We are a small firm that builds transport vehicles to order, each for one customer. Our customers move steel coils and press dies between halls where rails cannot be laid. They need a driverless heavy load transfer cart that follows a painted floor line.

Loads wait on stands with their undersides 1,100 mm above the floor. The cart drives beneath, takes the load up and leaves. It must travel forwards, backwards and sideways, and turn on the spot. The halls are dry, 5 to 40 °C, with swarf and oil about. People walk there, so EN ISO 3691-4 applies. Fitters must be able to change the battery without a crane.

| Need | Target |
|---|---|
| Payload | 40,000 kg, centred within 150 mm, on 1,400 x 1,400 mm or more |
| Own mass | at most 9,000 kg |
| Length x width | at most 4,500 x 2,750 mm |
| Plain load face | at least 3,300 x 2,200 mm |
| Load face height | at most 1,050 mm to enter, at least 1,140 mm to leave; raised within 45 s |
| Speed, loaded | at least 0.45 m/s, also up a 3% slope |
| Circle for turning on the spot | at most 5 m |
| Floor | at most 10 t per wheel; dips of 20 mm |
| Ground clearance, level floor | at least 60 mm |
| Energy | 8 h at a mean 2,400 W; existing 76.8 V, 160 A chargers with DIN 43589 plugs |
| Safety | people detected ahead in every direction of travel |
| Volume and price | 20 a year; at most EUR 220,000 each |

## Design

## What 40 t asks of the floor and frame

I allow 8 t for the cart, so 48 t stands on the floor, or 471 kN. Rolling resistance at 2% takes 9.4 kN and a 3% slope 14.1 kN: 23.5 kN of push.

A load 150 mm off centre matters more than the average. With four wheel units at 1,300 x 2,400 mm and three-point support, the worst unit carries 16.8 t (165 kN), against 12 t when centred.

| Running gear | Worst wheel | Result |
|---|---|---|
| Four single wheels | 16.8 t | Over 10 t |
| Eight wheels, four rigid corners | Depends on frame twist in a 20 mm dip | Load not predictable |
| Eight wheels in pairs, front two units on an equalising beam | 8.4 t | Chosen |

The front beam tilts 2° each way, so its units can differ by 1,300 x sin 2° = 45 mm. Each pair also rocks 3°, which is 24 mm over its 450 mm track.

## Four driven wheels, four steered units

The price aim decides how many wheels to drive. Four driven wheels need 23.5 / 4 x 0.22 = 1.29 kNm each, which a 5 kW motor gives. Driving all eight would add four motors, gearboxes and drives for push that isn't needed. The two driven units stand on one diagonal, two twin casters on the other.

Free casters would be cheaper still. Turning a centred unit at rest takes 118 kN x 0.8 friction x 48 mm mean arm of the tyre's contact line = 4.5 kNm. With 100 mm of trail, two casters ask for 90 kN of push. The driven wheels give 4 x 3.9 / 0.22 = 71 kN at peak. So the casters have no trail and are power-steered like the drive units.

| Axis | Needs | Has |
|---|---|---|
| Driven wheel | 1.29 kNm | 16 Nm x 138 x 0.89 = 1.97 kNm, rated at 1.95; 3.9 peak |
| Steering, worst unit | 165 x 0.8 x 0.048 = 6.3 kNm | 4.8 Nm x 315 x 0.9 x 92/18 x 0.96 = 6.7 kNm, rated at 6.6; 9.9 peak |
| Lift, worst cylinder | 135 kN, 172 bar | Pump relief 200 bar, cylinder rating 250 bar |

At 3,000 rpm the wheel turns at 21.7 rpm, or 0.50 m/s on a 440 mm tyre.

Only 250 mm lies between the tyres of a pair, too little for two motors in line with the axle. They lie 298.5 mm ahead of it and behind it. An 18/56/69-tooth spur train reaches a 36:1 planetary wheel gearbox that holds the wheel bearings. The gear case hangs 144 mm below the axle: 76 mm from the floor, where a 400 mm tyre would leave 56.

A 70 mm pin carries each rocking pair and a 90 mm pin the equalising beam. At 130 kN per side and a 56.5 mm arm, the 90 mm pin sees 7.3 kNm, or 103 MPa. A caster axle bears more: 82 kN x 180 mm = 14.8 kNm, or 151 MPa.

## A deck that lifts, then rests on steel

Raising the whole body on its wheels would lift the chassis too, and take hoses through four swivels. I lift only a deck. It enters at 1,000 mm, meets the load after 100 mm and clears the stand by 50.

Self-locking screws at about 25% efficiency would need 413 kN x 4.2 mm/s / 0.25 = 7 kW at the chosen speed, and 3.3 kW even for the least allowed, 90 mm in 45 s. Four cylinders take 1.75 kW of oil power from a 3 kW unit, and their pressures also give the load's weight and centre. An 80 mm bore would need 268 bar at the worst corner, over the 250 bar rating, so the bore is 100. A gear flow divider keeps the four together.

Four 80 mm posts take side forces. Their short bushes have 0.5 mm of play, so the deck can lean when the cylinders run unevenly. Lowered, it stands on eight pads and no oil carries the load.

## A ribbed deck to stay under 9 t

A plain plate across the 1,300 mm between girders would have to be 41 mm thick for 150 MPa, and weigh 3.0 t. A 16 mm plate on 10 x 200 mm ribs does it instead. With the load 150 mm off centre, the worst rib takes 69 N per mm: 69 x 1,300² / 8 = 14.6 kNm, or about 138 MPa at its middle hole. The 200 x 200 x 8 girders see 52 kNm between their inner pads with the load off centre: 147 MPa, without counting the plate.

## Making twenty a year

| Pieces | Material | Process and what it asks |
|---|---|---|
| Side beams, cross members, girders | S355 hollow section | Sawn, drilled, welded |
| Axle-beam webs, yokes, rocker blocks | S355 plate | Flame-cut; pivots bored after welding |
| Deck plate, ribs, bands | S355 | Laser-cut, fillet welded |
| Skirts, grilles, doors | S235 | Laser-cut, bent or rolled |
| Gear cases | S355 plate | Milled from both sides |
| Wheel centres, caster hubs | Cast steel | Sand-cast on a core, turned |
| Gears | 16MnCr5 | Hobbed, case-hardened |
| Pins, posts | 42CrMo4 | Turned; pivot pins and posts hardened and ground |
| Bushes | Phosphor bronze | Turned from cast tube |

Flat plate needs no tooling, which suits single orders and the price. Only wheel centres and hubs, 80 a year of each, justify a pattern.

Motors, gearboxes, slewing rings, cylinders, tyres, drives and safety devices are bought.

## Power, cables and hoses

Eight hours at 2.4 kW is 19.2 kWh. Six lithium iron phosphate modules hold 76.8 V x 280 Ah = 21.5 kWh in 156 kg. Lead-acid at 30 Wh/kg and 80% discharge would weigh 800 kg.

Each wheel motor's cable lies in a loose coil of 150 mm radius above its slewing ring, and opens or closes through ±105° of steering. The deck's trunk hangs in a loop. The DN 8 hoses are rated 215 bar, above the divider's 210 bar reliefs, and bend no tighter than 85 mm.

## Building it and getting back in

1. Weld the chassis and equalising beam, bore the pivots, paint.
2. Hang the beam; bolt the wheel units beneath, then the steering motors.
3. Fit the guides from above; bring pump, battery and wired plates in through the side bays.
4. Lower on the two skirt halves, then the deck with its cylinders.
5. Bolt up the cylinders and tighten the guides from below, connect hoses and cables, hang the doors, set steering and scanners, and proof-load.

For service, two props hold up the empty deck and the skirts draw off endwise. The battery rolls out through the right bay onto a trolley.

## Check against the brief

| Target | Verdict |
|---|---|
| Payload | To be tested. Steel stresses above are under half of S355's yield, but the chassis and welds must be worked out first; the tyre maker must confirm 8.4 t, and 9.1 in a dip |
| Own mass | Met: 8,000 kg, estimated, for 9,000 |
| Length x width | Met: 3,990 x 2,740 mm over the scanners' hoods. These stand out 120 mm; 125 would leave nothing under the 2,750 allowed |
| Load face | Met: 3,680 x 2,500 mm for 3,300 x 2,200, no holes |
| Heights and time | Entry and time met: 1,000 mm; 150 / 4.24 = 35 s. Leaving height to be tested: 1,150 mm, less what tyres and deck give under load, with 10 mm to spare. Work that out first; if it is more, the deck must stand higher, and entry leaves 50 mm for it |
| Speed and slope | Met by calculation: 0.50 m/s for 0.45; 35 kN rated against 23.5 |
| Turning circle | Met: 4.45 m of 5 over the skirt's corners |
| Wheel load, dips | Met on the level: 8.4 t of 10. Open in dips: 9.1 t, where the tilted pair's pin stands 18 mm nearer the lower wheel. Sideways up a 3% slope, each metre of the load's centre above the floor adds 0.5 t, which in such a dip passes 10 t at about 1.8 m: the buyer must state that height. An inner wheel 20 mm down tilts its pair 2.55° and the beam or frame 0.44° the other way, 2.99 of the 3° there is, with the rubber buffers already touching. The tyres' give can use that up, so the buffers must be thinner |
| Ground clearance | Met: 75 mm for 60, at the skirt; only the earthing straps touch |
| Energy | Open: new cells hold 21.5 kWh for 19.2, before any reserve or loss at 5 °C. Once they have lost 11%, a shift needs a charge in between: the buyer must agree to it, or the modules must grow. Plug and voltage suit the chargers |
| Battery change | Met on the cart: rolls out sideways at a pull of 60 N. The trolley, 173 mm high, isn't in the model yet |
| People detected | Met by calculation. Scanners at front and rear alone would leave sideways moves and turns unwatched, so each long side has one too. Each looks along its face from 60 mm off it, less than a leg's width. The scanner on the side of travel watches the way; in a turn, at 0.1 m/s, all four do. The farthest point of a 5 m circle is 2.7 m from a side scanner, which sees 5.5. From 0.50 m/s down a 3% slope the cart needs 0.34 m to stop: 0.25 in 0.5 s of reaction, and 0.09 with 80 - 14 = 66 kN of braking on 48 t. Oil lengthens that, so braking tests must set the fields. The rest of EN ISO 3691-4 is to be assessed |
| Volume | Suited to 20 a year: no tooling beyond patterns |
| Price | Not costed; prices for bought parts and welding are needed. Four driven wheels, flat-cut plate and like units at both ends serve it |
| Line and moves | Four line cameras and ±105° of steering suit every move asked; line following to be tested |
| Halls | Open: 600 W x 0.06 K/W brings the drives' heat sink to 76 °C in a hall at 40, which their maker must confirm. Sealing against swarf and grip on oil to be tested |

Three-point support has a price: a unit would lift with the load about 370 mm off centre. Past 200 mm or 44 t the cart won't drive, and the deck only lowers. Steering the worst unit at rest uses nearly all the rated torque; a grippier floor draws on the peak.

design.py (build123d, millimetres) builds the pieces and their assembly, and ends with product, the parts list, where each made piece names the folder of its shop programs. Its other words: bodies: what moves as one, the first standing still; joins: how the copies of a body hold; joints: a tree, each at 0 in the pose drawn; stops: copies that meet at the end of a range; couples: gears, screws, belts and cables; rolls: how it runs on the floor; cables: drawn only; order: each copy with the way it comes from, and how far; show: about six seconds of the product at work; along: threaded on before the wire is fixed; carries: the load of its use; yearly: how many are made in a year; spec: the ratings, loads, sizes and flows of such a product; drives: what moves each axis; tools: tool points with their payload. Part 1 of 5:

FILE: design.py
"""Line-guided heavy load transfer cart, 40 t: two drive units and two twin casters, all four power-steered, and a lifting deck.

x runs across the cart, y along it with the front at -y, z up from the floor.
"""

import math

from build123d import *


# ---------------------------------------------------------------- skirt
WIDTH, LENGTH, HEIGHT = 2500, 3750, 1000
SKIRT_LOW, SKIRT_TOP, SKIRT_T, CORNER_R = 75, 760, 6, 70
SKIRT_SEAM = 1750  # butt weld between end and side skirt, ground flush
BAY_Y, RETURN_X, RETURN_R = 335, 1170, 8
GRILLE_X, END_GRILLE_Z, END_GRILLE = 640, 347, (620, 400, 80)
GRILLE_Y, SIDE_GRILLE_Z, SIDE_GRILLE = 1070, 390, (470, 460, 20)
MESH_PITCH, MESH_BAR, MESH_T, MESH_RIM = 45, 5, 4, 25
END_MESH, SIDE_MESH = (14, 9), (11, 11)
GRILLE_BAR, SPLASH, SPLASH_Z = (500, 12), (254, 58), 191  # the bar across each side grille; the plate behind the grille at each drive unit
STRIP_L, STRIP_T, STRIP_SCREWS, TAPPED_LUG = 360, 8, 320, (40, 30)  # tapped strips and lugs behind the skirt
END_SLOT_Z, END_SLOT = 652, (175, 62, 12)
SIDE_SLOT_Y, SIDE_SLOT_Z, SIDE_SLOT = (540, 1590), 660, (130, 70, 22)
LEDGE_X, LEDGE_Y, LEDGE_BOLTS = 990, 1690, (400, 800, 1200, 1600)
HOOD_W, HOOD_D, HOOD_R, HOOD_T, HOOD_LID_T = 250, 120, 50, 4, 5
SCAN_LOW, SCAN_TOP, HOOD_TOP = 152, 226, 297
SIDE_SCAN_Y = 570  # the side scanners stand between bay and grille
HOOD_SCREW_X, HOOD_SCREW_Z, HOOD_EAR = 170, 272, 190
GUARD_WINDOW_AT, GUARD_WINDOW = (-31, 122), (62, 38, 4)
SCANNER_SCREWS, SCANNER_PLUG_Z, SHIELD_T = [(-36, 125), (36, 125)], 110, 2
STRAP_X, STRAP_Z = 195, 110
PANEL_X, PANEL_T, PANEL_TOP, PANEL_HALF = 1200, 5, 700, 308
HINGE_AT, HINGE_Z, HINGE, HINGE_PIN, DOOR_SWING = (1212, 318), (230, 610), (16, 40), (9, 20), 90  # each panel is a door
LOCK_AT, LOCK_L, LOCK_SQUARE, CAM, LOCK_KEEPER = (-250, 600), 30, 8, (35, 18, 4), (18, 20, 8)
OPENING_AT, OPENING = (75, 402), (260, 405, 10)
PANEL_STUDS = [(y, z) for y in (-70, 205) for z in (185, 620)]
CLINCH_D, CLINCH_L = 6, 20  # flush clinch studs under the paint
TERMINAL_AT, TERMINAL = (15, 495), (200, 130)
BUTTONS_AT, BUTTONS = (5, 295), (170, 110)
BAY_STOP_AT = (150, 560)  # the operator's emergency stop
SOUNDER_AT, ANTENNA_AT = (75, 300), (75, 440)  # in the left bay
ISOLATOR_AT, ISOLATOR = (250, 510), (150, 66, 26)
POLE_BOX, POLE_Z, POLE_PITCH = (54, 26, 45), 454, 30  # the closed terminal box behind it

# ---------------------------------------------------------------- deck
DECK_L, DECK_T = 3680, 16
DECK_UNDER = HEIGHT - DECK_T
BAND_Y, BAND_X, BAND_H, BAND_T, BAND_HALF = 1815, 1090, 190, 10, 1245
BAND_LOW = DECK_UNDER - BAND_H
EDGE_H = 22  # bands, stiffeners and gussets end in a soft sensing edge, 12 clear of the ledge
STIFFENER_W, GUSSET, GUSSET_Y = BAND_HALF - BAND_X, (138, 70), 35
LAMP_Z, LAMP_D = 868, 120
DISPLAY_AT, DISPLAY = (383, 882), (354, 104)
SLIM_AT, SLIM = (-937, 873), (300, 38)
WIDE_AT, WIDE = (975, 877), (240, 74)
STATUS_Z, STATUS, STATUS_PLUG_Y = 885, (440, 120, 84), -80
STIFFENER_Y, EYE_Y, EYE_X, EYE_Z, EYE_W, EYE_T, EYE_D = 595, 1470, 1200, 885, 100, 15, 44
STOP_Y, STOP_Z, BUTTON_HOLE, STOP_X, STOP_RIM = 1752, 890, 22.5, 1210, 30
GIRDER, GIRDER_WALL, GIRDER_END = 200, 8, 1690  # deck grid
GRID_LOW = DECK_UNDER - GIRDER
RIB_Y, RIB_HOLE, RIB_HOLE_Z, OUTER_RIB_X = (-1150, -595, -300, 0, 300, 595, 1150), 60, 885, 965
OUTER_RIB_Y = (-EYE_Y, -1150, -STIFFENER_Y, 0, STIFFENER_Y, 1150, EYE_Y)
DECK_BOX_AT, DECK_BOND_AT, DECK_TAP = (-350, -1752), (-430, 720), 10

# ---------------------------------------------------------------- lift
STROKE, SPARE_STROKE, LIFT_X, LIFT_Y, GUIDE_Y = 150, 10, 750, 600, 400
BORE, ROD_D, BARREL_D, PISTON_H, CYLINDER_FLANGE, CYLINDER_BOLTS = 100, 70, 127, 50, 180, 140
POCKET_TOP, POCKET_T, POCKET_Y = 570, 40, 292
PAD_W, PAD_L, PAD_T, PAD_Y, REST_PAD = GIRDER, 390, 25, 510, (GIRDER, 130, 8)
PAD_LOW = GRID_LOW - PAD_T
CLEVIS_Z, CLEVIS_D, CLEVIS_GAP, CLEVIS_T, CLEVIS_R, CLEVIS_SHIM = 695, 50, 46, 25, 50, (62, 3)
POST_D, POST_LOW, POST_HEAD, POST_FLANGE, POST_PCD = 80, 370, (90, 8), (148, 35), 120
POST_SEAT = (POST_FLANGE[0] + 0.2, 2)  # faced into the lift pad after welding
POST_TOP, PAD_CLAMPS = PAD_LOW + POST_SEAT[1], [(x, y) for x in (-75, 75) for y in (-170, 0)]
GUIDE_D, GUIDE_H, GUIDE_FLANGE, GUIDE_PILOT, GUIDE_PCD, GUIDE_BUSH_D = 130, 135, (180, 20), 115, 156, 100
# A short bush with 0.5 of play lets its post lean 11 mrad, which is 13 mm between two cylinders; the housing floats 1.5 on its screws.
GUIDE_BUSH_L, POST_PLAY, GUIDE_FLOAT = 40, 0.5, 1.5
GUIDE_GREASE_Z, GUIDE_HOLE = GUIDE_H - GUIDE_BUSH_L / 2, 12 + 2 * GUIDE_FLOAT
SWITCH_Y, SWITCH_PLATE_T, SWITCH_GAP = 348, 12, 2
SWITCH_Z = (POST_LOW + 8, POST_LOW + STROKE - 2)  # the post's end uncovers the first 5 after leaving the pads, the second 5 before the top
PROP_Z, PROP_W, PROP_T, PROP_TAIL, PROP_SHAFT, PROP_SWING = 650, 70, 20, 85, 30, 95  # a maintenance prop swings up past centre, under an outer rib
PROP_L, PROP_HANDLE = GRID_LOW + STROKE - 5 - PROP_Z, (10, 80)
PROP_Y = round(PROP_L * math.sin(math.radians(PROP_SWING - 90)))
PROP_STOP = ((PROP_W + 18) / 2 / math.tan(math.radians(90 - PROP_SWING / 2)), (PROP_W + 18) / 2)  # an M12 head meets the arm when down, the tail when up

# ---------------------------------------------------------------- chassis
FRAME_TOP = SKIRT_TOP - SKIRT_T
BEAM_W, BEAM_H, BEAM_WALL, BEAM_X = 150, 250, 12, 1025
FRAME_LOW, FRAME_Z = FRAME_TOP - BEAM_H, FRAME_TOP - BEAM_H / 2
FRAME_IN = BEAM_X - BEAM_W / 2
STATION_X, STATION_Y, AXLE_ROOM = 650, 1200, 330
CROSS_Y = (STATION_Y - AXLE_ROOM - BEAM_W / 2, STATION_Y + AXLE_ROOM + BEAM_W / 2)
FRAME_END, BULKHEAD_Y, BULKHEAD_T, BULKHEAD_TOP = CROSS_Y[1] + BEAM_W / 2, CROSS_Y[0] - BEAM_W / 2, 8, 725
BAY_END = BULKHEAD_Y - BULKHEAD_T
PAN_LOW, PAN_T, PAN_X, PAN_Y = 140, 8, 1150, 732
PAN_TOP = PAN_LOW + PAN_T
BAY_WEB_X, BAY_WEB_T = 548, 12
BAY_POST, BAY_POST_Y = (100, 40, 6), 310
WAY_X, WAY_Z, WAY_D = (-390, -210, 210, 390), 655, 50  # cable ways through the cross members
CHANNEL, CHANNEL_Z, CHANNEL_START, HANGER_SCREWS = (60, 40, 5), 270, BAY_END - 12, [(-70, 570), (70, 570)]
CAMERA_Y, SIDE_CAMERA_X, READER_Y, PAN_WAYS = 1590, 1060, -290, {-1: (-1000, -335), 1: (1000, 600)}
SEAT_LOW, SEAT_L, SEAT_W, PLATE_T, GROUND = 570, 1800, 482, 30, 0.5
SEAT_T = PLATE_T - GROUND
SEAT_TOP = SEAT_LOW + SEAT_T
WEB_T, WEB_TOP, WEB_END, WEB_END_TOP = 40, 740, 930, 680
WEB_OUT = SEAT_W / 2 + WEB_T
PIVOT_Z, EQUALISE, BOSS_D, BOSS_L = 435, 2, 140, 60
PIVOT_D, PIVOT_BUSH_D, PIVOT_FLANGE, PIVOT_SHIM = 90, 100, (125, 5), (110, 3.5)  # 118 kN on each bush is 23 MPa
LUG_T, LUG_TOP, STOP_T = 40, 720, 20
STOP_LOW = PIVOT_Z + (WEB_END_TOP - PIVOT_Z) * math.cos(math.radians(EQUALISE)) + WEB_END * math.sin(math.radians(EQUALISE))

# ---------------------------------------------------------------- swivel and rocker
RING_BORE, RING_RACE, RING_H, RING_STEP, RING_PCD, RING_BOLTS = 380, 460, 50, 10, (415, 500), 12
RING_MODULE, RING_TEETH, STEER_TEETH, STEER_FACE = 6, 92, 18, 46
RING_D, STEER_R = RING_MODULE * (RING_TEETH + 2), RING_MODULE * (RING_TEETH + STEER_TEETH) / 2
STEER_OFF = 4 * 360 / RING_TEETH  # each steering motor stands four teeth off its beam's middle line, clear of the cable ways
STEER_FLANGE, STEER_PCD, STEER_BOLTS, STEER_SPIGOT, STEER_SHAFT = (220, 15), 194, 6, 130, 60
STEER_GEARBOX, STEER_MOTOR, STEER_BOX, STEER_PLUGS, STEER_PLUG_Z = (170, 175), (130, 360), (70, 70, 150), [(110, -18), (110, 18)], 170
YOKE_TOP = SEAT_LOW - RING_H - RING_STEP
YOKE_LOW = YOKE_TOP - SEAT_T
STEER, NOSE_R, NOSE_HALF, STEER_POST = 105, 325, 20, (60, 200, 25)
STEER_ARM, STEER_LEAD = (40, 16, 14), 25  # the limit switch's arm: reach, height, gap over the yoke; it trips at 100 degrees
STEER_POST_X = NOSE_R * math.sin(math.radians(STEER - 90)) + NOSE_HALF * math.cos(math.radians(STEER - 90))
DROP_AT, DROP_D, MOTOR_CABLE = (50, 156), 40, 18  # where the motor cables pass the yoke plate
COIL_R, COIL_LOW, COIL_PITCH, COIL_TURNS = 150, 576, 40, 3
ROCK, ROCK_Z, PIN_D, PIN_PLAY = 3, 410, 70, 0.1
PRESS, LIGHT_PRESS, CLOSE_IN = 0.09, 0.05, 0.07  # a bush's bore closes by CLOSE_IN as it is pressed home
BUSH_D, BUSH_L, BUSH_FLANGE = 85, 55, (110, 5)
BLOCK_T, CASTER_BLOCK_T, BLOCK_LOW, WAIST, CASTER_WAIST, SHOULDER_Z, BLOCK_HALF, BLOCK_WAY = 180, 140, 130, 50, 45, 466, 74, 74
ROCKER_SHIM = (90, 2)  # the shims are picked at assembly to leave 0.5 of play, whatever plate and welds have left
CHEEK_T, CHEEK_R, CHEEK_HALF, CHEEK_GAP = 30, 68, 95, BUSH_FLANGE[1] + ROCKER_SHIM[1] + 0.5
KEEPER_T, KEEPER_EDGE, KEEPER_SCREWS = 8, 27, [(46, -22), (46, 22)]
PIVOT_KEEPER = (PIVOT_D - PIN_D) / 2  # the same keeper sits this much further out on the equaliser's pin
PIN_PROUD, BUFFER_X, BUFFER = 16, 52, (40, 11)

# ---------------------------------------------------------------- wheels and wheel drive
WHEEL_D, TREAD_W, TRACK, BAND_D = 440, 200, 450, 286.2  # the tyre's seat: 0.45 over the 11 1/4 in bore of its band
AXLE_Z, WHEEL_IN = WHEEL_D / 2, (TRACK - TREAD_W) / 2
MODULE, PINION_TEETH, IDLER_TEETH, GEAR_TEETH, GEAR_W, BACKLASH, PLANETARY = 3, 18, 56, 69, 20, 0.15, 36
IDLER_X = MODULE * (GEAR_TEETH + IDLER_TEETH) / 2
MOTOR_X = IDLER_X + MODULE * (IDLER_TEETH + PINION_TEETH) / 2
SIDE_T, CASE_T, CASE_ROOM, CASE_R, MOTOR_D, MOTOR_L, MOTOR_PILOT, MOTOR_PCD = 15, 54, 27, 144, 200, 165, 80, 130
CASE_IN = WAIST + SIDE_T
CASE_OUT, GEAR_IN = CASE_IN + CASE_T, CASE_IN + 3
CASE_BOLTS = [(128 * math.cos(math.radians(a)), 128 * math.sin(math.radians(a))) for a in range(60, 301, 40)] + [(265, -82), (265, 82), (378, 0)]
CASE_DOWELS, CASE_PIN_D = [(138, -102), (138, 102)], 20
# H7/k6 seats with DIN 6885 keys: width, height, length, depth in the shaft, depth in the hub. At peak torque they bear 97 and 78 MPa.
SHAFT_D, KEY, INPUT_D, INPUT_KEY = 22, (6, 6, 18, 3.5, 2.8), 35, (10, 8, 40, 5, 3.3)
INPUT_HUB, INPUT_SHOULDER, INPUT_WAY = (58, 42), 42, 64
CLIP_GROOVE, INPUT_GROOVE, SHAFT_END = (21, 1.3), (33, 1.6), 3  # grooves for DIN 471 circlips 22 x 1.2 and 35 x 1.5
FILL_AT = (MOTOR_X, 22)
SPINDLE_PILOT, SPINDLE_PCD, HUB_PILOT, HUB_PCD, GEARBOX_BOLTS = (110, 8), 150, 176, 202, 10
CENTRE_WEB, CENTRE_ROOM, LEAD_IN = (80, 110), 232, (280, 20)
IDLER_BEARING, IDLER_SHOULDER, IDLER_HUB = (25, 52, 15), 2, (70, 1.5)  # 6205
IDLER_SEAT = GEAR_W - IDLER_SHOULDER - IDLER_BEARING[2]
IDLER_BORE, IDLER_FLOAT = IDLER_BEARING[1] - 0.01, 0.2  # ground to M6; the inner ring stands still, and slides on its g6 pin
HUB_BEARING, CONE_W, CUP_W, BEARING_AT = (80, 140, 35.25), 33, 28, (145, 262)  # 32216, back to back
AXLE_D, AXLE_HALF, HUB_RIB, SEAL_W = 100, 318, 126, 13
CAP_D, CAP_T, CAP_PCD, CAP_SPIGOT, CAP_ROOM, CAP_TAP = 190, 10, 165, 14, 10, 20
O_RING, O_GROOVE = (135, 3), (135.2, 4, 8)  # bore and cord; the groove's diameter, start and end
GREASE_D = 10  # M10 x 1
WASHER_T = 2.5  # ISO 7089, M12
CBORE = {8: (15, 8.5), 12: (20, 13)}  # counterbores for socket screws
CLEAR = {3: 3.4, 4: 4.5, 5: 5.5, 6: 6.6, 8: 9, 10: 11, 12: 13.5, 16: 17.5}

# ---------------------------------------------------------------- battery, pump and cable ways
MODULE_BOX, MODULE_PITCH, POLE_X, POLE_H, BATTERY_X, TRAY_T = (300, 188, 235), (302, 190), 56, 20, 50, 4
TRAY_IN, TRAY_H, TRAY_LIP, TRAY_FOOT = (1.5 * MODULE_PITCH[0] + 1, MODULE_PITCH[1] + 1 + TRAY_T), 305, 28, 42
ROLLERS, ROLLERS_AT, ROLLER_PITCH, ROLLER_WALL, ROLLER_SCREWS = (1600, 48, 25), (380, 179), 80, 3, [(-720, 0), (0, 0), (720, 0)]
TRAY_LOW = PAN_TOP + ROLLERS[2]
MODULE_TOP, TRAY_TOP = TRAY_LOW + TRAY_T + MODULE_BOX[2], TRAY_LOW + TRAY_H
TRAY_SCREWS, LID_SCREWS = [(TRAY_IN[0] + 27, y) for y in (-120, 120)], [(x, y) for x in (-400, 0, 400) for y in (-215, 215)]
DRAW_EYE_Z, OUT_STOP_X, OUT_STOP_T = 90, 1170, 20
BAR_W, BAR_T, LEAD_Z, FOAM_PAD = 25, 5, TRAY_LOW + 276, (760, 50)
WEB_NOTCH, WEB_WAY_Y, ROD_WAY_Z = (480, 350), (-272, -204, -68, 0, 68, 204, 272), 605
LANE_Y, LANE_LOW, LANE, LANE_L, SHEET_T = 435, 307, (170, 35), 1240, 2
DUCT_TOP, DUCT_W, DUCT_L, DUCT_T, DUCT_SCREWS, DUCT_SCREW_Z = 622, 380, 900, 3, (-400, 0, 400), 570
PUMP_AT, PUMP_FEET, PUMP_MOUNT, PUMP_BLOCK, PUMP_BOX = (970, -480), (210, 400), (40, 20), (150, 80, 200), (70, 60, 230)
ON_PAN = [("Flow divider", 300, -620, 0), ("Manifold", -300, 620, 0), ("Fuse", 875, 440, 90), ("Battery manager", 960, 460, 90), ("Battery socket", 905, 290, 0)]
PLUG_BODY, PLUG_PITCH, SENSOR, SENSOR_Y = (110, 56, 55), 60, (22, 60), 35
OUTLETS, GROMMET_D, GLAND_HOLE = (-75, -25, 25, 75), 50, 32.5

# ---------------------------------------------------------------- cabinet in the left bay, its door the bay's panel
# In this section x runs outward through that bay.
CABINET_X, CABINET_HALF, CABINET_TOP, MOUNT_T = (BAY_WEB_X + BAY_WEB_T, 1184), 283, 498, 10
MOUNT_TOP, DRIVE_X = PAN_TOP + SHEET_T + MOUNT_T, CABINET_X[0] + SHEET_T + MOUNT_T
CABINET_BOLTS = [(x, y) for x in (700, 1158) for y in (-260, 260)]
BACK_BOLTS = [(y, z) for y in (-256, 256) for z in (200, 470)]
DRIVE_Y, DRIVE_Z, DRIVE_FEET, DRIVE_H, BUS_AT, BUS_H, PLUG_AT = (-204, -68, 68, 204), 350, (108, 184), 70, (-20, 20), 95, 68
MOTOR_WAY_X = DRIVE_X + DRIVE_H + 10
SINK_Z, SINK, SINK_BASE, SINK_SCREWS, FAN, FAN_WAY_Z = 335, (440, 240, 70), 8, (408, 216), (120, 25), 225
VENT_X, VENT, VENT_Y, DOOR_SEAL = -495, (90, 20, 8), (-120, -80, -40, 0, 40, 80, 120), (10, 8)
TRUNK_WAYS, POWER_WAYS = [(800, y) for y in (-245, 0, 245)], [(760, 318), (860, 318)]
WALL_WAYS = {1: [(720, 350), (780, 350), (900, 355), (960, 355), (1020, 355)], -1: [(980, 355), (1040, 355)]}
# Bought units that stand on two feet: length, width, height.
FOOTED = {"Contactor": (80, 70, 83), "Fuse": (130, 50, 50), "Battery manager": (160, 100, 48), "Converter": (200, 110, 60),
          "Computer": (170, 120, 60), "Precharge resistor": (70, 30, 25), "Junction box": (120, 70, 45), "Line camera": (70, 56, 40),
          "Tag reader": (160, 120, 40), "Flow divider": (200, 110, 90), "Manifold": (200, 50, 90), "Isolator": ISOLATOR, "Charge socket": ISOLATOR,
          "Battery socket": (110, 56, 80), **dict.fromkeys(("Pump fuse", "Charge fuse", "Control fuse", "Steering fuse"), (80, 36, 30))}
FOOT_T, FOOT_L, STUD_H = 4, 16, 12
STUD_X = {"Contactor": 25, "Pump fuse": 25, "Charge fuse": 25, "Control fuse": 25}
ON_MOUNT = [("Contactor", 760, -127, 90), ("Contactor", 760, 43, 90), ("Contactor", 760, 190, 90), ("Contactor", 925, -200, 90),
            ("Charge fuse", 835, -185, 90), ("Control fuse", 835, -60, 90), ("Precharge resistor", 835, 60, 90), ("Pump fuse", 835, 190, 90),
            ("Steering fuse", 885, 190, 90), ("Converter", 930, -10, 90), ("Computer", 1075, -160, 90)]
RAIL_AT, RAIL_L, RAIL_SCREWS, SAFETY, BOND_AT = (1020, 180), 220, 190, (110, 100, 100), (985, -260)
BOARD_AT, BOARD, BOARD_HOLES, SPACER_H = (1080, 30), (130, 80, 1.6), (120, 70), 10
BOARD_PLUGS = {**{name: (-45 + 18 * k, -31) for k, name in enumerate(("pump", "lower", "valve 1", "valve 2", "valve 3", "valve 4"))},
               **{name: (-45 + 18 * k, 31) for k, name in enumerate(("supply", "sounder", "bus", "down", "up", "enable"))}}
PLUG_H, SOCKET = 8.6, (16, 14)  # the board's plugs; the keyed M12 socket on a unit's back
BEND = 3.4  # a cable's bend radius, in diameters
HOSE_D, HOSE_BEND = 14, 85  # EN 857 1SC, DN 8, 215 bar: its outside, and its least radius at the inside of a bend

STANDING = (Align.CENTER, Align.CENTER, Align.MIN)
HANGING = (Align.CENTER, Align.CENTER, Align.MAX)


# ================================================================ sketch helpers
def polar(diameter, count, start=0):
    return [(diameter / 2 * math.cos(a), diameter / 2 * math.sin(a)) for a in (math.radians(start + k * 360 / count) for k in range(count))]


def corners(length, width, x=0, y=0):
    return [(x + i * length / 2, y + j * width / 2) for i in (-1, 1) for j in (-1, 1)]


def feet(unit, x=0, y=0, turn=0):
    """The two screws of a footed unit."""
    return [(x + u, y + v) for u, v in polar(FOOTED[unit][0] + FOOT_L, 2, turn)]


def holes(diameter, points):
    """Round holes in the open sketch."""
    with Locations(*points):
        Circle(diameter / 2, mode=Mode.SUBTRACT)


def windows(size, points):
    """Windows (width, height, corner radius) in the open sketch."""
    with Locations(*points):
        RectangleRounded(*size, mode=Mode.SUBTRACT)


def tapped(diameter, depth, points, z):
    """Plain holes, down from z, in the open part."""
    with Locations(*[(x, y, z) for x, y in points]):
        Cylinder(diameter / 2, depth, align=HANGING, mode=Mode.SUBTRACT)


def symmetric(*half):
    """An outline whose right half is given from the bottom up."""
    Polygon(*half, *[(-x, y) for x, y in reversed(half)], align=None)


def belt(*rounds):
    """The outline of a belt laid anticlockwise round circles (x, y, r); r = 0 is a corner."""
    runs = []
    for (x0, y0, r0), (x1, y1, r1) in zip(rounds, rounds[1:] + rounds[:1]):
        out = math.atan2(y1 - y0, x1 - x0) - math.acos((r0 - r1) / math.hypot(x1 - x0, y1 - y0))
        normal = Vector(math.cos(out), math.sin(out))
        runs.append((Vector(x0, y0) + normal * r0, Vector(x1, y1) + normal * r1))
    edges = []
    for (a, b), (c, _) in zip(runs, runs[1:] + runs[:1]):
        edges.append(Edge.make_line(a, b))
        if (c - b).length > 1e-6:
            edges.append(Edge.make_tangent_arc(b, b - a, c))
    return Face(Wire(edges))


def folded(path, thickness):
    """The section of a sheet along its middle line; each inner point is a square bend (x, y, inside radius)."""
    points = [Vector(*p[:2]) for p in path]
    lefts = [Vector(0, 0, 1).cross((b - a).normalized()) for a, b in zip(points, points[1:])]
    outs = [lefts[0], *(a + b for a, b in zip(lefts, lefts[1:])), lefts[-1]]
    sides = {side: [p + out * (side * thickness / 2) for p, out in zip(points, outs)] for side in (1, -1)}
    face = Face(Wire.make_polygon(sides[-1] + sides[1][::-1]))
    for k in range(1, len(path) - 1):
        inner = 1 if lefts[k - 1].cross(lefts[k]).Z > 0 else -1
        for side, radius in ((inner, path[k][2]), (-inner, path[k][2] + thickness)):
            face = face.fillet_2d(radius, [face.vertices().sort_by_distance(sides[side][k])[0]])
    return face


def toothed(module, teeth):
    """A spur gear's outline as a 20 degree hob leaves it, with a gap on +x."""
    angle, pitch, tip = math.radians(20), module * teeth / 2, module * (teeth / 2 + 1)
    half_gap, nose = (math.pi * module / 2 + BACKLASH) / 2, 0.25 * module
    depth = 1.25 * module - nose
    nose_x = half_gap - depth * math.tan(angle) - nose / math.cos(angle)

    def cut(x, y, rolled):
        return math.hypot(x, y), math.atan2(x, y) - rolled / pitch

    root = [cut(depth / math.tan(a) + nose * math.cos(a), pitch - depth - nose * math.sin(a), depth / math.tan(a) - nose_x)
            for a in (math.pi / 2, math.radians(42), angle)]
    first, last = depth / math.sin(angle) + nose, pitch * math.sin(angle) - math.sqrt(tip**2 - (pitch * math.cos(angle)) ** 2)
    flank = [cut(d * math.cos(angle), pitch - d * math.sin(angle), d / math.cos(angle) - half_gap) for d in (first + (last - first) * k / 4 for k in (0, 2, 3, 4))]
    edges, step = [], 2 * math.pi / teeth
    for k in range(teeth):
        def at(point, side, gap=k):
            return Vector(point[0] * math.cos(gap * step + side * point[1]), point[0] * math.sin(gap * step + side * point[1]))
        edges += [Edge.make_spline([at(p, -1) for p in flank[::-1]]), Edge.make_three_point_arc(*(at(p, -1) for p in root[::-1])),
                  Edge.make_line(at(root[0], -1), at(root[0], 1)), Edge.make_three_point_arc(*(at(p, 1) for p in root)),
                  Edge.make_spline([at(p, 1) for p in flank]), Edge.make_three_point_arc(at(flank[-1], 1), at((tip, step / 2), 1), at(flank[-1], -1, k + 1))]
    return Face(Wire(edges))


def step(diameter, z0, z1, mode=Mode.ADD):
    """A round step from z0 to z1 in the open part."""
    with Locations((0, 0, z0)):
        Cylinder(diameter / 2, z1 - z0, align=STANDING, mode=mode)


def bored(diameter, z0, z1):
    step(diameter, z0, z1, Mode.SUBTRACT)


def rim(part, diameter, z):
    """The round edge of that diameter about the z axis, at that height."""
    return [e for e in part.edges().filter_by(GeomType.CIRCLE)
            if abs(e.radius - diameter / 2) < 1e-3 and (e.arc_center - Vector(0, 0, z)).length < 1e-3]


def box_section(width, height, wall):
    """Cold-formed hollow section, EN 10219."""
    RectangleRounded(width, height, 2 * wall)
    RectangleRounded(width - 2 * wall, height - 2 * wall, wall, mode=Mode.SUBTRACT)


def flush_seat(size, at, turn=0):
    """Cut-out and two M4 holes for a flush unit, in the open sketch."""
    with Locations(Location((*at, 0), turn)):
        RectangleRounded(size[0] - 34, size[1] - 10, 3, mode=Mode.SUBTRACT)
        holes(4, polar(size[0] - 14, 2))


# ================================================================ skirt
SKIRT_X, SKIRT_Y = (WIDTH - SKIRT_T) / 2, (LENGTH - SKIRT_T) / 2
END_SKIRT_PATH = [(-SKIRT_X, -SKIRT_SEAM), (-SKIRT_X, -SKIRT_Y, CORNER_R - SKIRT_T), (SKIRT_X, -SKIRT_Y, CORNER_R - SKIRT_T), (SKIRT_X, -SKIRT_SEAM)]
SIDE_SKIRT_PATH = [(SKIRT_X, -SKIRT_SEAM), (SKIRT_X, -BAY_Y - SKIRT_T / 2, RETURN_R), (RETURN_X, -BAY_Y - SKIRT_T / 2)]
HOOD_X, HOOD_Y = (HOOD_W - HOOD_T) / 2, HOOD_D - HOOD_T / 2
HOOD_NOSE = [(-HOOD_X, -HOOD_Y, HOOD_R - HOOD_T), (HOOD_X, -HOOD_Y, HOOD_R - HOOD_T)]
HOOD_PATH = [(-HOOD_EAR, -HOOD_T / 2), (-HOOD_X, -HOOD_T / 2, HOOD_T), *HOOD_NOSE, (HOOD_X, -HOOD_T / 2, HOOD_T), (HOOD_EAR, -HOOD_T / 2)]
GUARD_PATH = [(-HOOD_X, 0), *HOOD_NOSE, (HOOD_X, 0)]


def make_end_skirt():
    with BuildPart() as part:
        with BuildSketch(Plane.XY.offset(SKIRT_LOW)):
            add(folded(END_SKIRT_PATH, SKIRT_T))
        extrude(amount=SKIRT_TOP - SKIRT_LOW)
        with BuildSketch(Plane.XZ.offset(LENGTH / 2)):
            with Locations((-GRILLE_X, END_GRILLE_Z), (GRILLE_X, END_GRILLE_Z)):
                RectangleRounded(*END_GRILLE)
            with Locations((-GRILLE_X, END_SLOT_Z), (GRILLE_X, END_SLOT_Z)):
                RectangleRounded(*END_SLOT)
            with Locations((-HOOD_SCREW_X, HOOD_SCREW_Z), (HOOD_SCREW_X, HOOD_SCREW_Z)):
                Circle(10 / 2)
            with Locations(*SCANNER_SCREWS):
                Circle(CLEAR[6] / 2)
            with Locations((0, SCANNER_PLUG_Z)):
                Circle(15)
        extrude(amount=-SKIRT_T, mode=Mode.SUBTRACT)
    return part.part


def side_skirt():
    with BuildPart() as part:
        with BuildSketch(Plane.XY.offset(SKIRT_LOW)):
            add(folded(SIDE_SKIRT_PATH, SKIRT_T))
        extrude(amount=SKIRT_TOP - SKIRT_LOW)
        with BuildSketch(Plane.YZ.offset(WIDTH / 2)):
            with Locations((-GRILLE_Y, SIDE_GRILLE_Z)):
                RectangleRounded(*SIDE_GRILLE)
            with Locations(*[(-y, SIDE_SLOT_Z) for y in SIDE_SLOT_Y]):
                RectangleRounded(*SIDE_SLOT)
        extrude(amount=-SKIRT_T, mode=Mode.SUBTRACT)
    return part.part


def make_side_skirt():
    """It carries a side scanner; the left one doesn't."""
    with BuildPart() as part:
        add(side_skirt())
        with BuildSketch(Plane.YZ.offset(WIDTH / 2)):
            with Locations(*[(x - SIDE_SCAN_Y, HOOD_SCREW_Z) for x in (-HOOD_SCREW_X, HOOD_SCREW_X)]):
                Circle(10 / 2)
            with Locations(*[(x - SIDE_SCAN_Y, z) for x, z in SCANNER_SCREWS]):
                Circle(CLEAR[6] / 2)
            with Locations((-SIDE_SCAN_Y, SCANNER_PLUG_Z)):
                Circle(15)
        extrude(amount=-SKIRT_T, mode=Mode.SUBTRACT)
    return part.part


def make_left_side_skirt():
    return mirror(side_skirt(), about=Plane.YZ)


def make_end_ledge():
    with BuildPart() as part:
        with BuildSketch() as plan:
            Rectangle(WIDTH - 2 * SKIRT_T, LENGTH / 2 - SKIRT_T - LEDGE_Y, align=(Align.CENTER, Align.MAX))
            fillet(plan.vertices().group_by(Axis.Y)[0], CORNER_R - SKIRT_T)
        extrude(amount=SKIRT_T)
    return part.part


def make_side_ledge():
    with BuildPart() as part:
        with BuildSketch() as plan:
            with Locations((LEDGE_X, -LEDGE_Y)):
                Rectangle(WIDTH / 2 - SKIRT_T - LEDGE_X, LEDGE_Y - BAY_Y - SKIRT_T, align=Align.MIN)
            fillet(plan.vertices().group_by(Axis.Y)[-1], RETURN_R)
            holes(CLEAR[12], [(BEAM_X, -y) for y in LEDGE_BOLTS])
        extrude(amount=SKIRT_T)
    return part.part


def make_grille_strip():
    with BuildPart() as part:
        with BuildSketch():
            RectangleRounded(STRIP_L, MESH_RIM, 3)
            holes(6, polar(STRIP_SCREWS, 2))
        extrude(amount=STRIP_T)
    return part.part


def make_grille_bar():
    with BuildPart() as part:
        with BuildSketch():
            Rectangle(*GRILLE_BAR)
        extrude(amount=STRIP_T)
    return part.part


def tapped_lug(thread):
    with BuildPart() as part:
        with BuildSketch():
            RectangleRounded(*TAPPED_LUG, 3)
            holes(thread, [(0, 0)])
        extrude(amount=STRIP_T)
    return part.part


def make_strap_lug():
    return tapped_lug(6)


def make_hood_lug():
    return tapped_lug(8)


def strip_span(mesh):
    return mesh[1] * MESH_PITCH + MESH_RIM


def grille(mesh):
    """The lower screws are undone from under the skirt; the grille then drops off the upper two, which are set just free."""
    with BuildPart() as part:
        with BuildSketch():
            RectangleRounded(mesh[0] * MESH_PITCH + 2 * MESH_RIM, mesh[1] * MESH_PITCH + 2 * MESH_RIM, 10)
            with GridLocations(MESH_PITCH, MESH_PITCH, *mesh):
                Rectangle(MESH_PITCH - MESH_BAR, MESH_PITCH - MESH_BAR, mode=Mode.SUBTRACT)
            holes(7, corners(STRIP_SCREWS, strip_span(mesh)))
            with Locations(*[(x, strip_span(mesh) / 2) for x, _ in polar(STRIP_SCREWS, 2)]):
                Rectangle(7, MESH_RIM, align=(Align.CENTER, Align.MIN), mode=Mode.SUBTRACT)
        extrude(amount=MESH_T)
    return part.part


def make_end_grille():
    return grille(END_MESH)


def make_side_grille():
    return grille(SIDE_MESH)


def make_splash_guard():
    """Keeps swarf off the drive unit's motor; it stands on the grille's lower screws."""
    foot, field = -strip_span(END_MESH) / 2, SPLASH_Z - END_GRILLE_Z
    with BuildPart() as part:
        with BuildSketch():
            with Locations((0, field)):
                RectangleRounded(*SPLASH, 6)
            with Locations((0, foot)):  # foot and legs
                RectangleRounded(STRIP_L, MESH_RIM, 3)
                with GridLocations(4 * MESH_PITCH, 0, 2, 1):
                    Rectangle(20, field - foot, align=(Align.CENTER, Align.MIN))
                holes(7, polar(STRIP_SCREWS, 2))
        extrude(amount=SHEET_T)
    return part.part


def make_scanner_hood():
    with BuildPart() as part:
        with BuildSketch(Plane.XY.offset(SCAN_TOP)):
            add(folded(HOOD_PATH, HOOD_T))
        extrude(amount=HOOD_TOP - HOOD_LID_T - SCAN_TOP)
        with BuildSketch(Plane.XZ):
            with Locations((-HOOD_SCREW_X, HOOD_SCREW_Z), (HOOD_SCREW_X, HOOD_SCREW_Z)):
                Circle(CLEAR[8] / 2)
        extrude(amount=HOOD_T, mode=Mode.SUBTRACT)
    return part.part


def make_scanner_guard():
    with BuildPart() as part:
        with BuildSketch(Plane.XY.offset(SKIRT_LOW + HOOD_LID_T)):
            add(folded(GUARD_PATH, HOOD_T))
        extrude(amount=SCAN_LOW - SKIRT_LOW - HOOD_LID_T)
        with BuildSketch(Plane.XZ.offset(HOOD_D)):  # shows the scanner's status lamps
            with Locations(GUARD_WINDOW_AT):
                RectangleRounded(*GUARD_WINDOW)
        extrude(amount=-HOOD_T, mode=Mode.SUBTRACT)
    return part.part


def make_hood_plate():
    """The hood's lid and the guard's floor."""
    with BuildPart() as part:
        with BuildSketch() as plan:
            Rectangle(HOOD_W, HOOD_D, align=(Align.CENTER, Align.MAX))
            fillet(plan.vertices().group_by(Axis.Y)[0], HOOD_R)
        extrude(amount=HOOD_LID_T)
    return part.part


def make_glare_shield():
    with BuildPart() as part:
        with BuildSketch():
            with Locations((0, SKIRT_LOW + HOOD_LID_T + 6)):
                RectangleRounded(HOOD_W - 20, SCAN_TOP - SKIRT_LOW, 3, align=(Align.CENTER, Align.MIN))
            holes(CLEAR[6], SCANNER_SCREWS)
            holes(30, [(0, SCANNER_PLUG_Z)])
        extrude(amount=SHIELD_T)
    return part.part


def make_bay_panel():
    with BuildPart() as part:
        with BuildSketch():
            with Locations((0, PAN_LOW)):
                RectangleRounded(2 * PANEL_HALF, PANEL_TOP - PAN_LOW, 3, align=(Align.CENTER, Align.MIN))
            windows(OPENING, [OPENING_AT])
            windows((POLE_BOX[0] + 2, POLE_BOX[1] + 2, 5), [(ISOLATOR_AT[0], POLE_Z)])
            holes(5, feet("Isolator", *ISOLATOR_AT, 90))
            holes(CLINCH_D, PANEL_STUDS)
            holes(BUTTON_HOLE, [LOCK_AT])
        extrude(amount=PANEL_T)
    return part.part


def make_bay_roof():
    """Closes the bay from the side beam to the door."""
    with BuildPart() as part:
        with BuildSketch():
            Rectangle(BAY_POST[0], 2 * BAY_POST_Y + BAY_POST[1])
        extrude(amount=PANEL_T)
    return part.part


def make_lock_keeper():
    with BuildPart() as part:
        with BuildSketch():
            Rectangle(*LOCK_KEEPER[:2], align=(Align.MIN, Align.CENTER))
        extrude(amount=LOCK_KEEPER[2])
    return part.part


def bay_plate_blank():
    (y0, z0), (y1, z1) = PANEL_STUDS[0], PANEL_STUDS[-1]
    with Locations(((y0 + y1) / 2, (z0 + z1) / 2)):
        RectangleRounded(y1 - y0 + 26, z1 - z0 + 26, 6)
    holes(7, PANEL_STUDS)


def make_control_plate():
    with BuildPart() as part:
        with BuildSketch():
            bay_plate_blank()
            flush_seat(TERMINAL, TERMINAL_AT, 90)
            flush_seat(BUTTONS, BUTTONS_AT, 90)
            holes(BUTTON_HOLE, [BAY_STOP_AT])
        extrude(amount=PANEL_T)
    return part.part


def make_service_plate():
    with BuildPart() as part:
        with BuildSketch():
            bay_plate_blank()
            holes(BUTTON_HOLE, [SOUNDER_AT, ANTENNA_AT])
        extrude(amount=SHEET_T)
    return part.part


# ================================================================ deck
DECK_BOX_SCREWS = [(side * x, side * y) for side in (1, -1) for x, y in feet("Junction box", *DECK_BOX_AT)]


def make_deck_plate():
    with BuildPart() as part:
        with BuildSketch():
            RectangleRounded(WIDTH, DECK_L, 10)
        extrude(amount=DECK_T)
        tapped(5, DECK_TAP, DECK_BOX_SCREWS, DECK_TAP)
        tapped(6, DECK_TAP, [DECK_BOND_AT], DECK_TAP)
    return part.part


def make_end_band():
    with BuildPart() as part:
        with BuildSketch():
            with Locations((0, BAND_LOW)):
                Rectangle(2 * BAND_HALF, BAND_H, align=(Align.CENTER, Align.MIN))
            holes(BUTTON_HOLE, [(0, LAMP_Z)])
            flush_seat(DISPLAY, DISPLAY_AT)
            flush_seat(SLIM, SLIM_AT)
            flush_seat(WIDE, WIDE_AT)
        extrude(amount=BAND_T)
    return part.part


def make_side_band():
    with BuildPart() as part:
        with BuildSketch():
            with Locations((0, BAND_LOW)):
                Rectangle(2 * (BAND_Y - BAND_T), BAND_H, align=(Align.CENTER, Align.MIN))
            holes(BUTTON_HOLE, [(-STOP_Y, STOP_Z), (STOP_Y, STOP_Z), (STATUS_PLUG_Y, STATUS_Z)])
            holes(6, [(y, STATUS_Z) for y, _ in polar(STATUS[0] + FOOT_L, 2)])
        extrude(amount=BAND_T)
    return part.part


def make_stiffener():
    with BuildPart() as part:
        with BuildSketch():
            Rectangle(STIFFENER_W, BAND_H, align=(Align.MIN, Align.CENTER))
        extrude(amount=DECK_T)
    return part.part


def make_stop_bracket():
    """Brings a corner's stop button out to the deck's edge; its foot stays 100 above the ledge."""
    with BuildPart() as part:
        with BuildSketch():
            with Locations((0, -STOP_RIM)):
                Rectangle(2 * (BAND_Y - BAND_T - STOP_Y), DECK_UNDER - STOP_Z + STOP_RIM, align=(Align.CENTER, Align.MIN))
            holes(BUTTON_HOLE, [(0, 0)])
        extrude(amount=-BAND_T)
    return part.part


def make_eye_plate():
    with BuildPart() as part:
        with BuildSketch():
            add(belt((BAND_X - EYE_X, EYE_W / 2, 0), (BAND_X - EYE_X, -EYE_W / 2, 0), (0, 0, EYE_W / 2)))
            holes(EYE_D, [(0, 0)])
        extrude(amount=EYE_T)
    return part.part


def make_eye_gusset():
    with BuildPart() as part:
        with BuildSketch():
            Polygon((0, 0), (0, -GUSSET[1]), (GUSSET[0], 0), align=None)
        extrude(amount=BAND_T)
    return part.part


def make_eye_ring():
    with BuildPart() as part:
        step(EYE_D + 20, 0, 26)
        bored(EYE_D, 0, 26)
        chamfer(rim(part, EYE_D, 26) + rim(part, EYE_D + 20, 26), 4)
    return part.part


def make_deck_girder():
    with BuildPart() as part:
        with BuildSketch():
            box_section(GIRDER, GIRDER, GIRDER_WALL)
        extrude(amount=GIRDER_END, both=True)
    return part.part


def rib(length, ways):
    with BuildPart() as part:
        with BuildSketch():
            with Locations((0, GRID_LOW)):
                Rectangle(length, GIRDER, align=(Align.CENTER, Align.MIN))
            holes(RIB_HOLE, [(x, RIB_HOLE_Z) for x in ways])
        extrude(amount=BAND_T)
    return part.part


def make_end_rib():
    return rib(2 * (BAND_X - BAND_T), (-OUTER_RIB_X, -LIFT_X, 0, LIFT_X, OUTER_RIB_X))


def make_middle_rib():
    return rib(2 * LIFT_X - GIRDER, (0,))


def make_outer_rib():
    return rib(BAND_X - BAND_T - LIFT_X - GIRDER / 2, (0,))


# ================================================================ lift
def make_lift_pad():
    with BuildPart() as part:
        with BuildSketch():
            RectangleRounded(PAD_W, PAD_L, 10)
            holes(12, [(x, y + GUIDE_Y - PAD_Y) for x, y in polar(POST_PCD, 4, 45)])
            holes(CLEAR[6], PAD_CLAMPS)  # for holding it down while the seat is faced
        extrude(amount=PAD_T)
        tapped(*POST_SEAT, [(0, GUIDE_Y - PAD_Y)], POST_SEAT[1])
    return part.part


def make_clevis_lug():
    with BuildPart() as part:
        with BuildSketch():
            add(belt((70, PAD_LOW - CLEVIS_Z, 0), (-70, PAD_LOW - CLEVIS_Z, 0), (0, 0, CLEVIS_R)))
        extrude(amount=CLEVIS_T)
        bored(CLEVIS_D, 0, CLEVIS_T)
        chamfer(rim(part, CLEVIS_D, CLEVIS_T), 1)
    return part.part


CLEVIS_GRIP = CLEVIS_GAP + 2 * CLEVIS_T + CLEVIS_SHIM[1] + 0.5  # the shim is picked to suit thick plate and the welds' pull


def make_clevis_pin():
    with BuildPart() as part:
        step(CLEVIS_D + 10, -6, 0)
        step(CLEVIS_D - PIN_PLAY, 0, CLEVIS_GRIP)
        step(CLEVIS_D - 3, CLEVIS_GRIP, CLEVIS_GRIP + 2.15)  # groove for a DIN 471 circlip 50 x 2
        step(CLEVIS_D - PIN_PLAY, CLEVIS_GRIP + 2.15, CLEVIS_GRIP + 8)
        chamfer(rim(part, CLEVIS_D - PIN_PLAY, CLEVIS_GRIP + 8) + rim(part, CLEVIS_D + 10, -6), 1)
    return part.part


def make_guide_post():
    with BuildPart() as part:
        step(POST_HEAD[0], 0, POST_HEAD[1])
        step(POST_D + PRESS, POST_HEAD[1], POST_FLANGE[1])
        step(POST_D - POST_PLAY, POST_FLANGE[1], POST_TOP - POST_LOW)
        chamfer(rim(part, POST_D - POST_PLAY, POST_TOP - POST_LOW), 3)
        chamfer(rim(part, POST_HEAD[0], 0), 1)
    return part.part


def make_post_flange():
    with BuildPart() as part:
        step(POST_FLANGE[0], 0, POST_FLANGE[1])
        bored(POST_D, 0, POST_FLANGE[1])
        bored(POST_HEAD[0] + 1, 0, POST_HEAD[1])
        chamfer(rim(part, POST_D, POST_HEAD[1]) + rim(part, POST_FLANGE[0], POST_FLANGE[1]), 1)
        tapped(CLEAR[12], POST_FLANGE[1], polar(POST_PCD, 4, 45), POST_FLANGE[1])
        tapped(*CBORE[12], polar(POST_PCD, 4, 45), POST_FLANGE[1])
    return part.part


def make_guide_housing():
    spigot = GUIDE_PILOT - 2 * GUIDE_FLOAT - 2
    with BuildPart() as part:
        step(spigot, -6, 0)
        step(GUIDE_FLANGE[0], 0, GUIDE_FLANGE[1])
        step(GUIDE_D, GUIDE_FLANGE[1], GUIDE_H)
        bored(GUIDE_BUSH_D, -6, GUIDE_H)
        chamfer(rim(part, GUIDE_BUSH_D, GUIDE_H) + rim(part, GUIDE_D, GUIDE_H) + rim(part, spigot, -6), 1)
        tapped(12, GUIDE_FLANGE[1], polar(GUIDE_PCD, 4, 45), GUIDE_FLANGE[1])
        with Locations(Plane.XZ * Pos(0, GUIDE_GREASE_Z)):
            Cylinder(GREASE_D / 2, GUIDE_D, align=STANDING, mode=Mode.SUBTRACT)
    return part.part


def flanged_bush(bore, outside, length, flange):
    with BuildPart() as part:
        step(flange[0], -flange[1], 0)
        step(outside + PRESS, 0, length)
        bored(bore + CLOSE_IN, -flange[1], length)
        chamfer(rim(part, outside + PRESS, length) + rim(part, bore + CLOSE_IN, length) + rim(part, bore + CLOSE_IN, -flange[1]), 1)
        bored(bore + 3, length / 2 - 2, length / 2 + 2)  # grease groove
    return part.part


def make_guide_bush():
    with BuildPart() as part:
        add(flanged_bush(POST_D, GUIDE_BUSH_D, GUIDE_BUSH_L, (115, 6)))
        with Locations(Plane.XZ * Pos(0, GUIDE_BUSH_L / 2)):  # pressed in with this hole at the housing's nipple
            Cylinder(3 / 2, GUIDE_BUSH_D, align=HANGING, mode=Mode.SUBTRACT)
    return part.part


def make_switch_plate():
    with BuildPart() as part:
        with BuildSketch():
            with Locations((0, POCKET_TOP - POCKET_T)):
                Rectangle(50, POCKET_TOP - POCKET_T - SWITCH_Z[0] + 22, align=(Align.CENTER, Align.MAX))
            holes(12, [(0, z) for z in SWITCH_Z])
        extrude(amount=SWITCH_PLATE_T)
    return part.part


def make_prop_arm():
    with BuildPart() as part:
        with BuildSketch():
            with Locations((-PROP_TAIL, 0)):
                SlotOverall(PROP_TAIL + PROP_L, PROP_W, align=(Align.MIN, Align.CENTER))
            holes(PROP_SHAFT, [(0, 0)])
        extrude(amount=PROP_T)
    return part.part


PROP_PIN_Z = PROP_T + BEAM_W + 2 + PROP_HANDLE[0] / 2  # the handle also keeps the shaft in the beam


def make_prop_shaft():
    with BuildPart() as part:
        step(PROP_SHAFT - 0.2, 0, PROP_PIN_Z + 15)
        chamfer(rim(part, PROP_SHAFT - 0.2, 0) + rim(part, PROP_SHAFT - 0.2, PROP_PIN_Z + 15), 1)
        with Locations(Plane.YZ * Pos(0, PROP_PIN_Z)):
            Cylinder(PROP_HANDLE[0] / 2, PROP_SHAFT, mode=Mode.SUBTRACT)
    return part.part


# ================================================================ chassis
def make_side_beam():
    with BuildPart() as part:
        with BuildSketch():
            box_section(BEAM_W, BEAM_H, BEAM_WALL)
        extrude(amount=FRAME_END, both=True)
        with BuildSketch(Plane.XZ.offset(-BEAM_H / 2)):
            with Locations(*[(0, side * y) for side in (-1, 1) for y in LEDGE_BOLTS]):
                Circle(12 / 2)
        extrude(amount=BEAM_WALL, mode=Mode.SUBTRACT)
        with Locations(Plane.YZ * Pos(PROP_Z - FRAME_Z, PROP_Y)):
            Cylinder(PROP_SHAFT / 2, BEAM_W, mode=Mode.SUBTRACT)
            with Locations((-PROP_STOP[1], PROP_STOP[0], -BEAM_W / 2)):
                Cylinder(12 / 2, BEAM_WALL, align=STANDING, mode=Mode.SUBTRACT)
    return part.part


def make_cross_member():
    with BuildPart() as part:
        with BuildSketch():
            box_section(BEAM_W, BEAM_H, BEAM_WALL)
        extrude(amount=FRAME_IN, both=True)
        with BuildSketch(Plane.YZ):
            with Locations(*[(WAY_Z - FRAME_Z, x) for x in WAY_X]):
                Circle(WAY_D / 2)
        extrude(amount=BEAM_W / 2, both=True, mode=Mode.SUBTRACT)
        with BuildSketch(Plane.YZ.offset(-BEAM_W / 2)):
            with Locations(*[(z - FRAME_Z, x) for x, z in HANGER_SCREWS]):
                Circle(8 / 2)
        extrude(amount=BEAM_WALL, mode=Mode.SUBTRACT)
    return part.part


def make_beam_cap():
    with BuildPart() as part:
        with BuildSketch():
            RectangleRounded(BEAM_W - BEAM_WALL, BEAM_H - BEAM_WALL, 1.5 * BEAM_WALL)
            holes(10, [(0, -90)])  # vent
        extrude(amount=SKIRT_T)
    return part.part

def make_floor_pan():
    with BuildPart() as part:
        with BuildSketch():
            Rectangle(2 * PAN_X, 2 * PAN_Y)
            Rectangle(2 * PANEL_X, 2 * BAY_POST_Y + BAY_POST[1])
            windows((190, 190, 15), corners(2 * LIFT_X, 2 * LIFT_Y))  # reach the cylinders' bolts and hoses
            holes(8, [(-x, -y) for x, y in CABINET_BOLTS] + [(BATTERY_X + x, y) for x, y in TRAY_SCREWS] + corners(*PUMP_FEET, *PUMP_AT))
            holes(6, [(ROLLERS_AT[0] + x, side * ROLLERS_AT[1]) for x, _ in ROLLER_SCREWS for side in (-1, 1)])
            windows(VENT, [(VENT_X, y) for y in VENT_Y])  # air for the drives' fans
            holes(5, [p for unit in ON_PAN for p in feet(*unit)] + feet("Tag reader", 0, READER_Y))
            holes(5, feet("Line camera", -SIDE_CAMERA_X, 0, 90) + feet("Line camera", SIDE_CAMERA_X, 0, 90))
            holes(GROMMET_D, PAN_WAYS.values())
            holes(30, [(0, READER_Y)])
        extrude(amount=PAN_T)
    return part.part


def make_bulkhead():
    with BuildPart() as part:
        with BuildSketch():
            symmetric((PAN_X - 10, PAN_TOP), (PAN_X - 10, FRAME_LOW), (FRAME_IN, FRAME_LOW), (FRAME_IN, BULKHEAD_TOP))
            holes(WAY_D + 10, [(x, WAY_Z) for x in WAY_X])
            with Locations((0, CHANNEL_Z)):  # the cable channel's end rests in here
                Rectangle(CHANNEL[0] + 1, CHANNEL[1] + 1, align=(Align.CENTER, Align.MIN), mode=Mode.SUBTRACT)
        extrude(amount=BULKHEAD_T)
    return part.part


def make_bay_web():
    with BuildPart() as part:
        with BuildSketch():
            with Locations((0, PAN_TOP)):
                Rectangle(2 * BAY_END, BULKHEAD_TOP - PAN_TOP, align=(Align.CENTER, Align.MIN))
            windows((WEB_NOTCH[0], 2 * WEB_NOTCH[1], 8), [(0, PAN_TOP)])  # the battery slides through
            windows((LANE[0] + 24, 140, 8), [(y, LANE_LOW + 70) for y in (-LANE_Y, LANE_Y)])
            windows((110, 150, 30), [(y, 245) for y in (-610, 610)])  # hoses
            holes(GROMMET_D, [(y, WAY_Z) for y in WEB_WAY_Y] + [(y, ROD_WAY_Z) for y in (-LIFT_Y, LIFT_Y)])
            holes(6, [(y, DUCT_SCREW_Z) for y in DUCT_SCREWS])
            holes(8, BACK_BOLTS)
        extrude(amount=BAY_WEB_T)
    return part.part


def make_pocket_plate():
    with BuildPart() as part:
        with BuildSketch():
            with Locations((BAY_WEB_X + BAY_WEB_T - LIFT_X, POCKET_Y - GUIDE_Y)):
                Rectangle(FRAME_IN - BAY_WEB_X - BAY_WEB_T, BAY_END - POCKET_Y, align=Align.MIN)
            holes(GUIDE_PILOT, [(0, 0)])
            holes(GUIDE_HOLE, polar(GUIDE_PCD, 4, 45))
            holes(BARREL_D + 4, [(0, LIFT_Y - GUIDE_Y)])
            holes(CLEAR[16], corners(CYLINDER_BOLTS, CYLINDER_BOLTS, 0, LIFT_Y - GUIDE_Y))
        extrude(amount=POCKET_T)
    return part.part


def make_rest_pad():
    with BuildPart() as part:
        with BuildSketch():
            RectangleRounded(*REST_PAD)
        extrude(amount=GRID_LOW - FRAME_TOP)
    return part.part


def make_bay_post():
    with BuildPart() as part:
        with BuildSketch(Plane.XY.offset(PAN_TOP)):
            box_section(*BAY_POST)
        extrude(amount=PANEL_TOP - PAN_TOP)
    return part.part


def make_cable_channel():
    width, height, wall = CHANNEL
    with BuildPart() as part:
        with BuildSketch(Plane.YZ.offset(CHANNEL_START)):
            Rectangle(width, height, align=(Align.CENTER, Align.MIN))
            with Locations((0, wall)):
                Rectangle(width - 2 * wall, height, align=(Align.CENTER, Align.MIN), mode=Mode.SUBTRACT)
        extrude(amount=FRAME_END - CHANNEL_START)
        tapped(5, wall, feet("Line camera", CAMERA_Y), wall)
        tapped(20, wall, [(CAMERA_Y, 0)], wall)
    return part.part


def make_channel_hanger():
    with BuildPart() as part:
        with BuildSketch():
            symmetric((45, CHANNEL_Z - 12), (100, PIVOT_Z - 70), (100, FRAME_LOW + 100))
            windows((150, 110, 20), [(0, PIVOT_Z)])  # for the grease gun
            holes(CLEAR[8], HANGER_SCREWS)
            windows((40, 30, 10), [(0, CHANNEL_Z + 21)])
        extrude(amount=BULKHEAD_T)
    return part.part


def steering_seat(side):
    """A steering motor's place on its beam; x points away from the swivel."""
    return Pos(side * STATION_X, 0) * Rot(0, 0, 90 + side * (90 + STEER_OFF)) * Pos(STEER_R, 0)


def make_seat_plate():
    with BuildPart() as part:
        with BuildSketch():
            Rectangle(SEAT_L, SEAT_W)
            for side in (-1, 1):
                with Locations((side * STATION_X, 0)):
                    holes(RING_BORE - 20, [(0, 0)])
                    holes(CLEAR[16], polar(RING_PCD[0], RING_BOLTS))
                with Locations(steering_seat(side)):  # the motor slides on its bolts to set the mesh
                    holes(STEER_SPIGOT + 6, [(0, 0)])
                    holes(12, polar(STEER_PCD, STEER_BOLTS, 30))
            holes(5, feet("Junction box", turn=90))
        extrude(amount=SEAT_T)
    return part.part


def make_fixed_web():
    with BuildPart() as part:
        with BuildSketch():
            with Locations((0, SEAT_LOW)):
                Rectangle(2 * FRAME_IN, BULKHEAD_TOP - SEAT_LOW, align=(Align.CENTER, Align.MIN))
            holes(WAY_D + 14, [(x, WAY_Z) for x in WAY_X])
        extrude(amount=WEB_T)
    return part.part


def make_equaliser_web():
    with BuildPart() as part:
        with BuildSketch():
            symmetric((WEB_END, SEAT_LOW), (WEB_END, WEB_END_TOP), (WEB_END - 60, WEB_END_TOP), (500, WEB_TOP))
            add(belt((320, SEAT_LOW, 0), (-320, SEAT_LOW, 0), (0, PIVOT_Z, BOSS_D / 2 + 30)))
            holes(BOSS_D + 0.2, [(0, PIVOT_Z)])
            holes(84, [(x, WAY_Z) for x in WAY_X])
        extrude(amount=WEB_T)
    return part.part


def make_pivot_boss():
    with BuildPart() as part:
        step(BOSS_D, 0, BOSS_L)
        bored(PIVOT_BUSH_D, 0, BOSS_L)
        chamfer(rim(part, PIVOT_BUSH_D, BOSS_L), 1)
    return part.part


def make_pivot_lug():
    with BuildPart() as part:
        with BuildSketch():
            add(belt((130, LUG_TOP - PIVOT_Z, 0), (-130, LUG_TOP - PIVOT_Z, 0), (0, 0, PIVOT_D / 2 + 37)))
            holes(10, [(x + PIVOT_KEEPER, y) for x, y in KEEPER_SCREWS])
        extrude(amount=LUG_T)
        bored(PIVOT_D, 0, LUG_T)
        chamfer(rim(part, PIVOT_D, LUG_T), 1)
    return part.part


def make_equaliser_stop():
    with BuildPart() as part:
        with BuildSketch():
            Rectangle(60, 2 * WEB_OUT, align=(Align.MAX, Align.CENTER))
        extrude(amount=STOP_T)
    return part.part


def make_steering_post():
    """The yoke's nose passes under the switch in the arm before it meets the post."""
    (width, height, thick), (reach, deep, gap) = STEER_POST, STEER_ARM
    with BuildPart() as part:
        with BuildSketch():
            with Locations((0, YOKE_LOW)):
                Rectangle(width, height, align=Align.MIN)
            with Locations((0, YOKE_TOP + gap)):
                Rectangle(reach, deep, align=(Align.MAX, Align.MIN))
        extrude(amount=thick / 2, both=True)
        with Locations(Plane.XZ * Pos(-STEER_LEAD, 0, -YOKE_TOP - gap)):
            Cylinder(12 / 2, deep, align=HANGING, mode=Mode.SUBTRACT)
    return part.part


# ================================================================ swivel and rocker
def make_drive_yoke_plate():
    flare = NOSE_HALF + 80 * math.tan(math.radians(STEER - 90))
    with BuildPart() as part:
        with BuildSketch():
            Circle(RING_D / 2)
            Polygon((-NOSE_R, NOSE_HALF), (-NOSE_R, -NOSE_HALF), (80 - NOSE_R, -flare), (80 - NOSE_R, flare), align=None)
            holes(CLEAR[16], polar(RING_PCD[1], RING_BOLTS))
            holes(DROP_D, [DROP_AT, (-DROP_AT[0], -DROP_AT[1])])
            holes(8, polar(2 * BUFFER_X, 2))
        extrude(amount=SEAT_T)
    return part.part
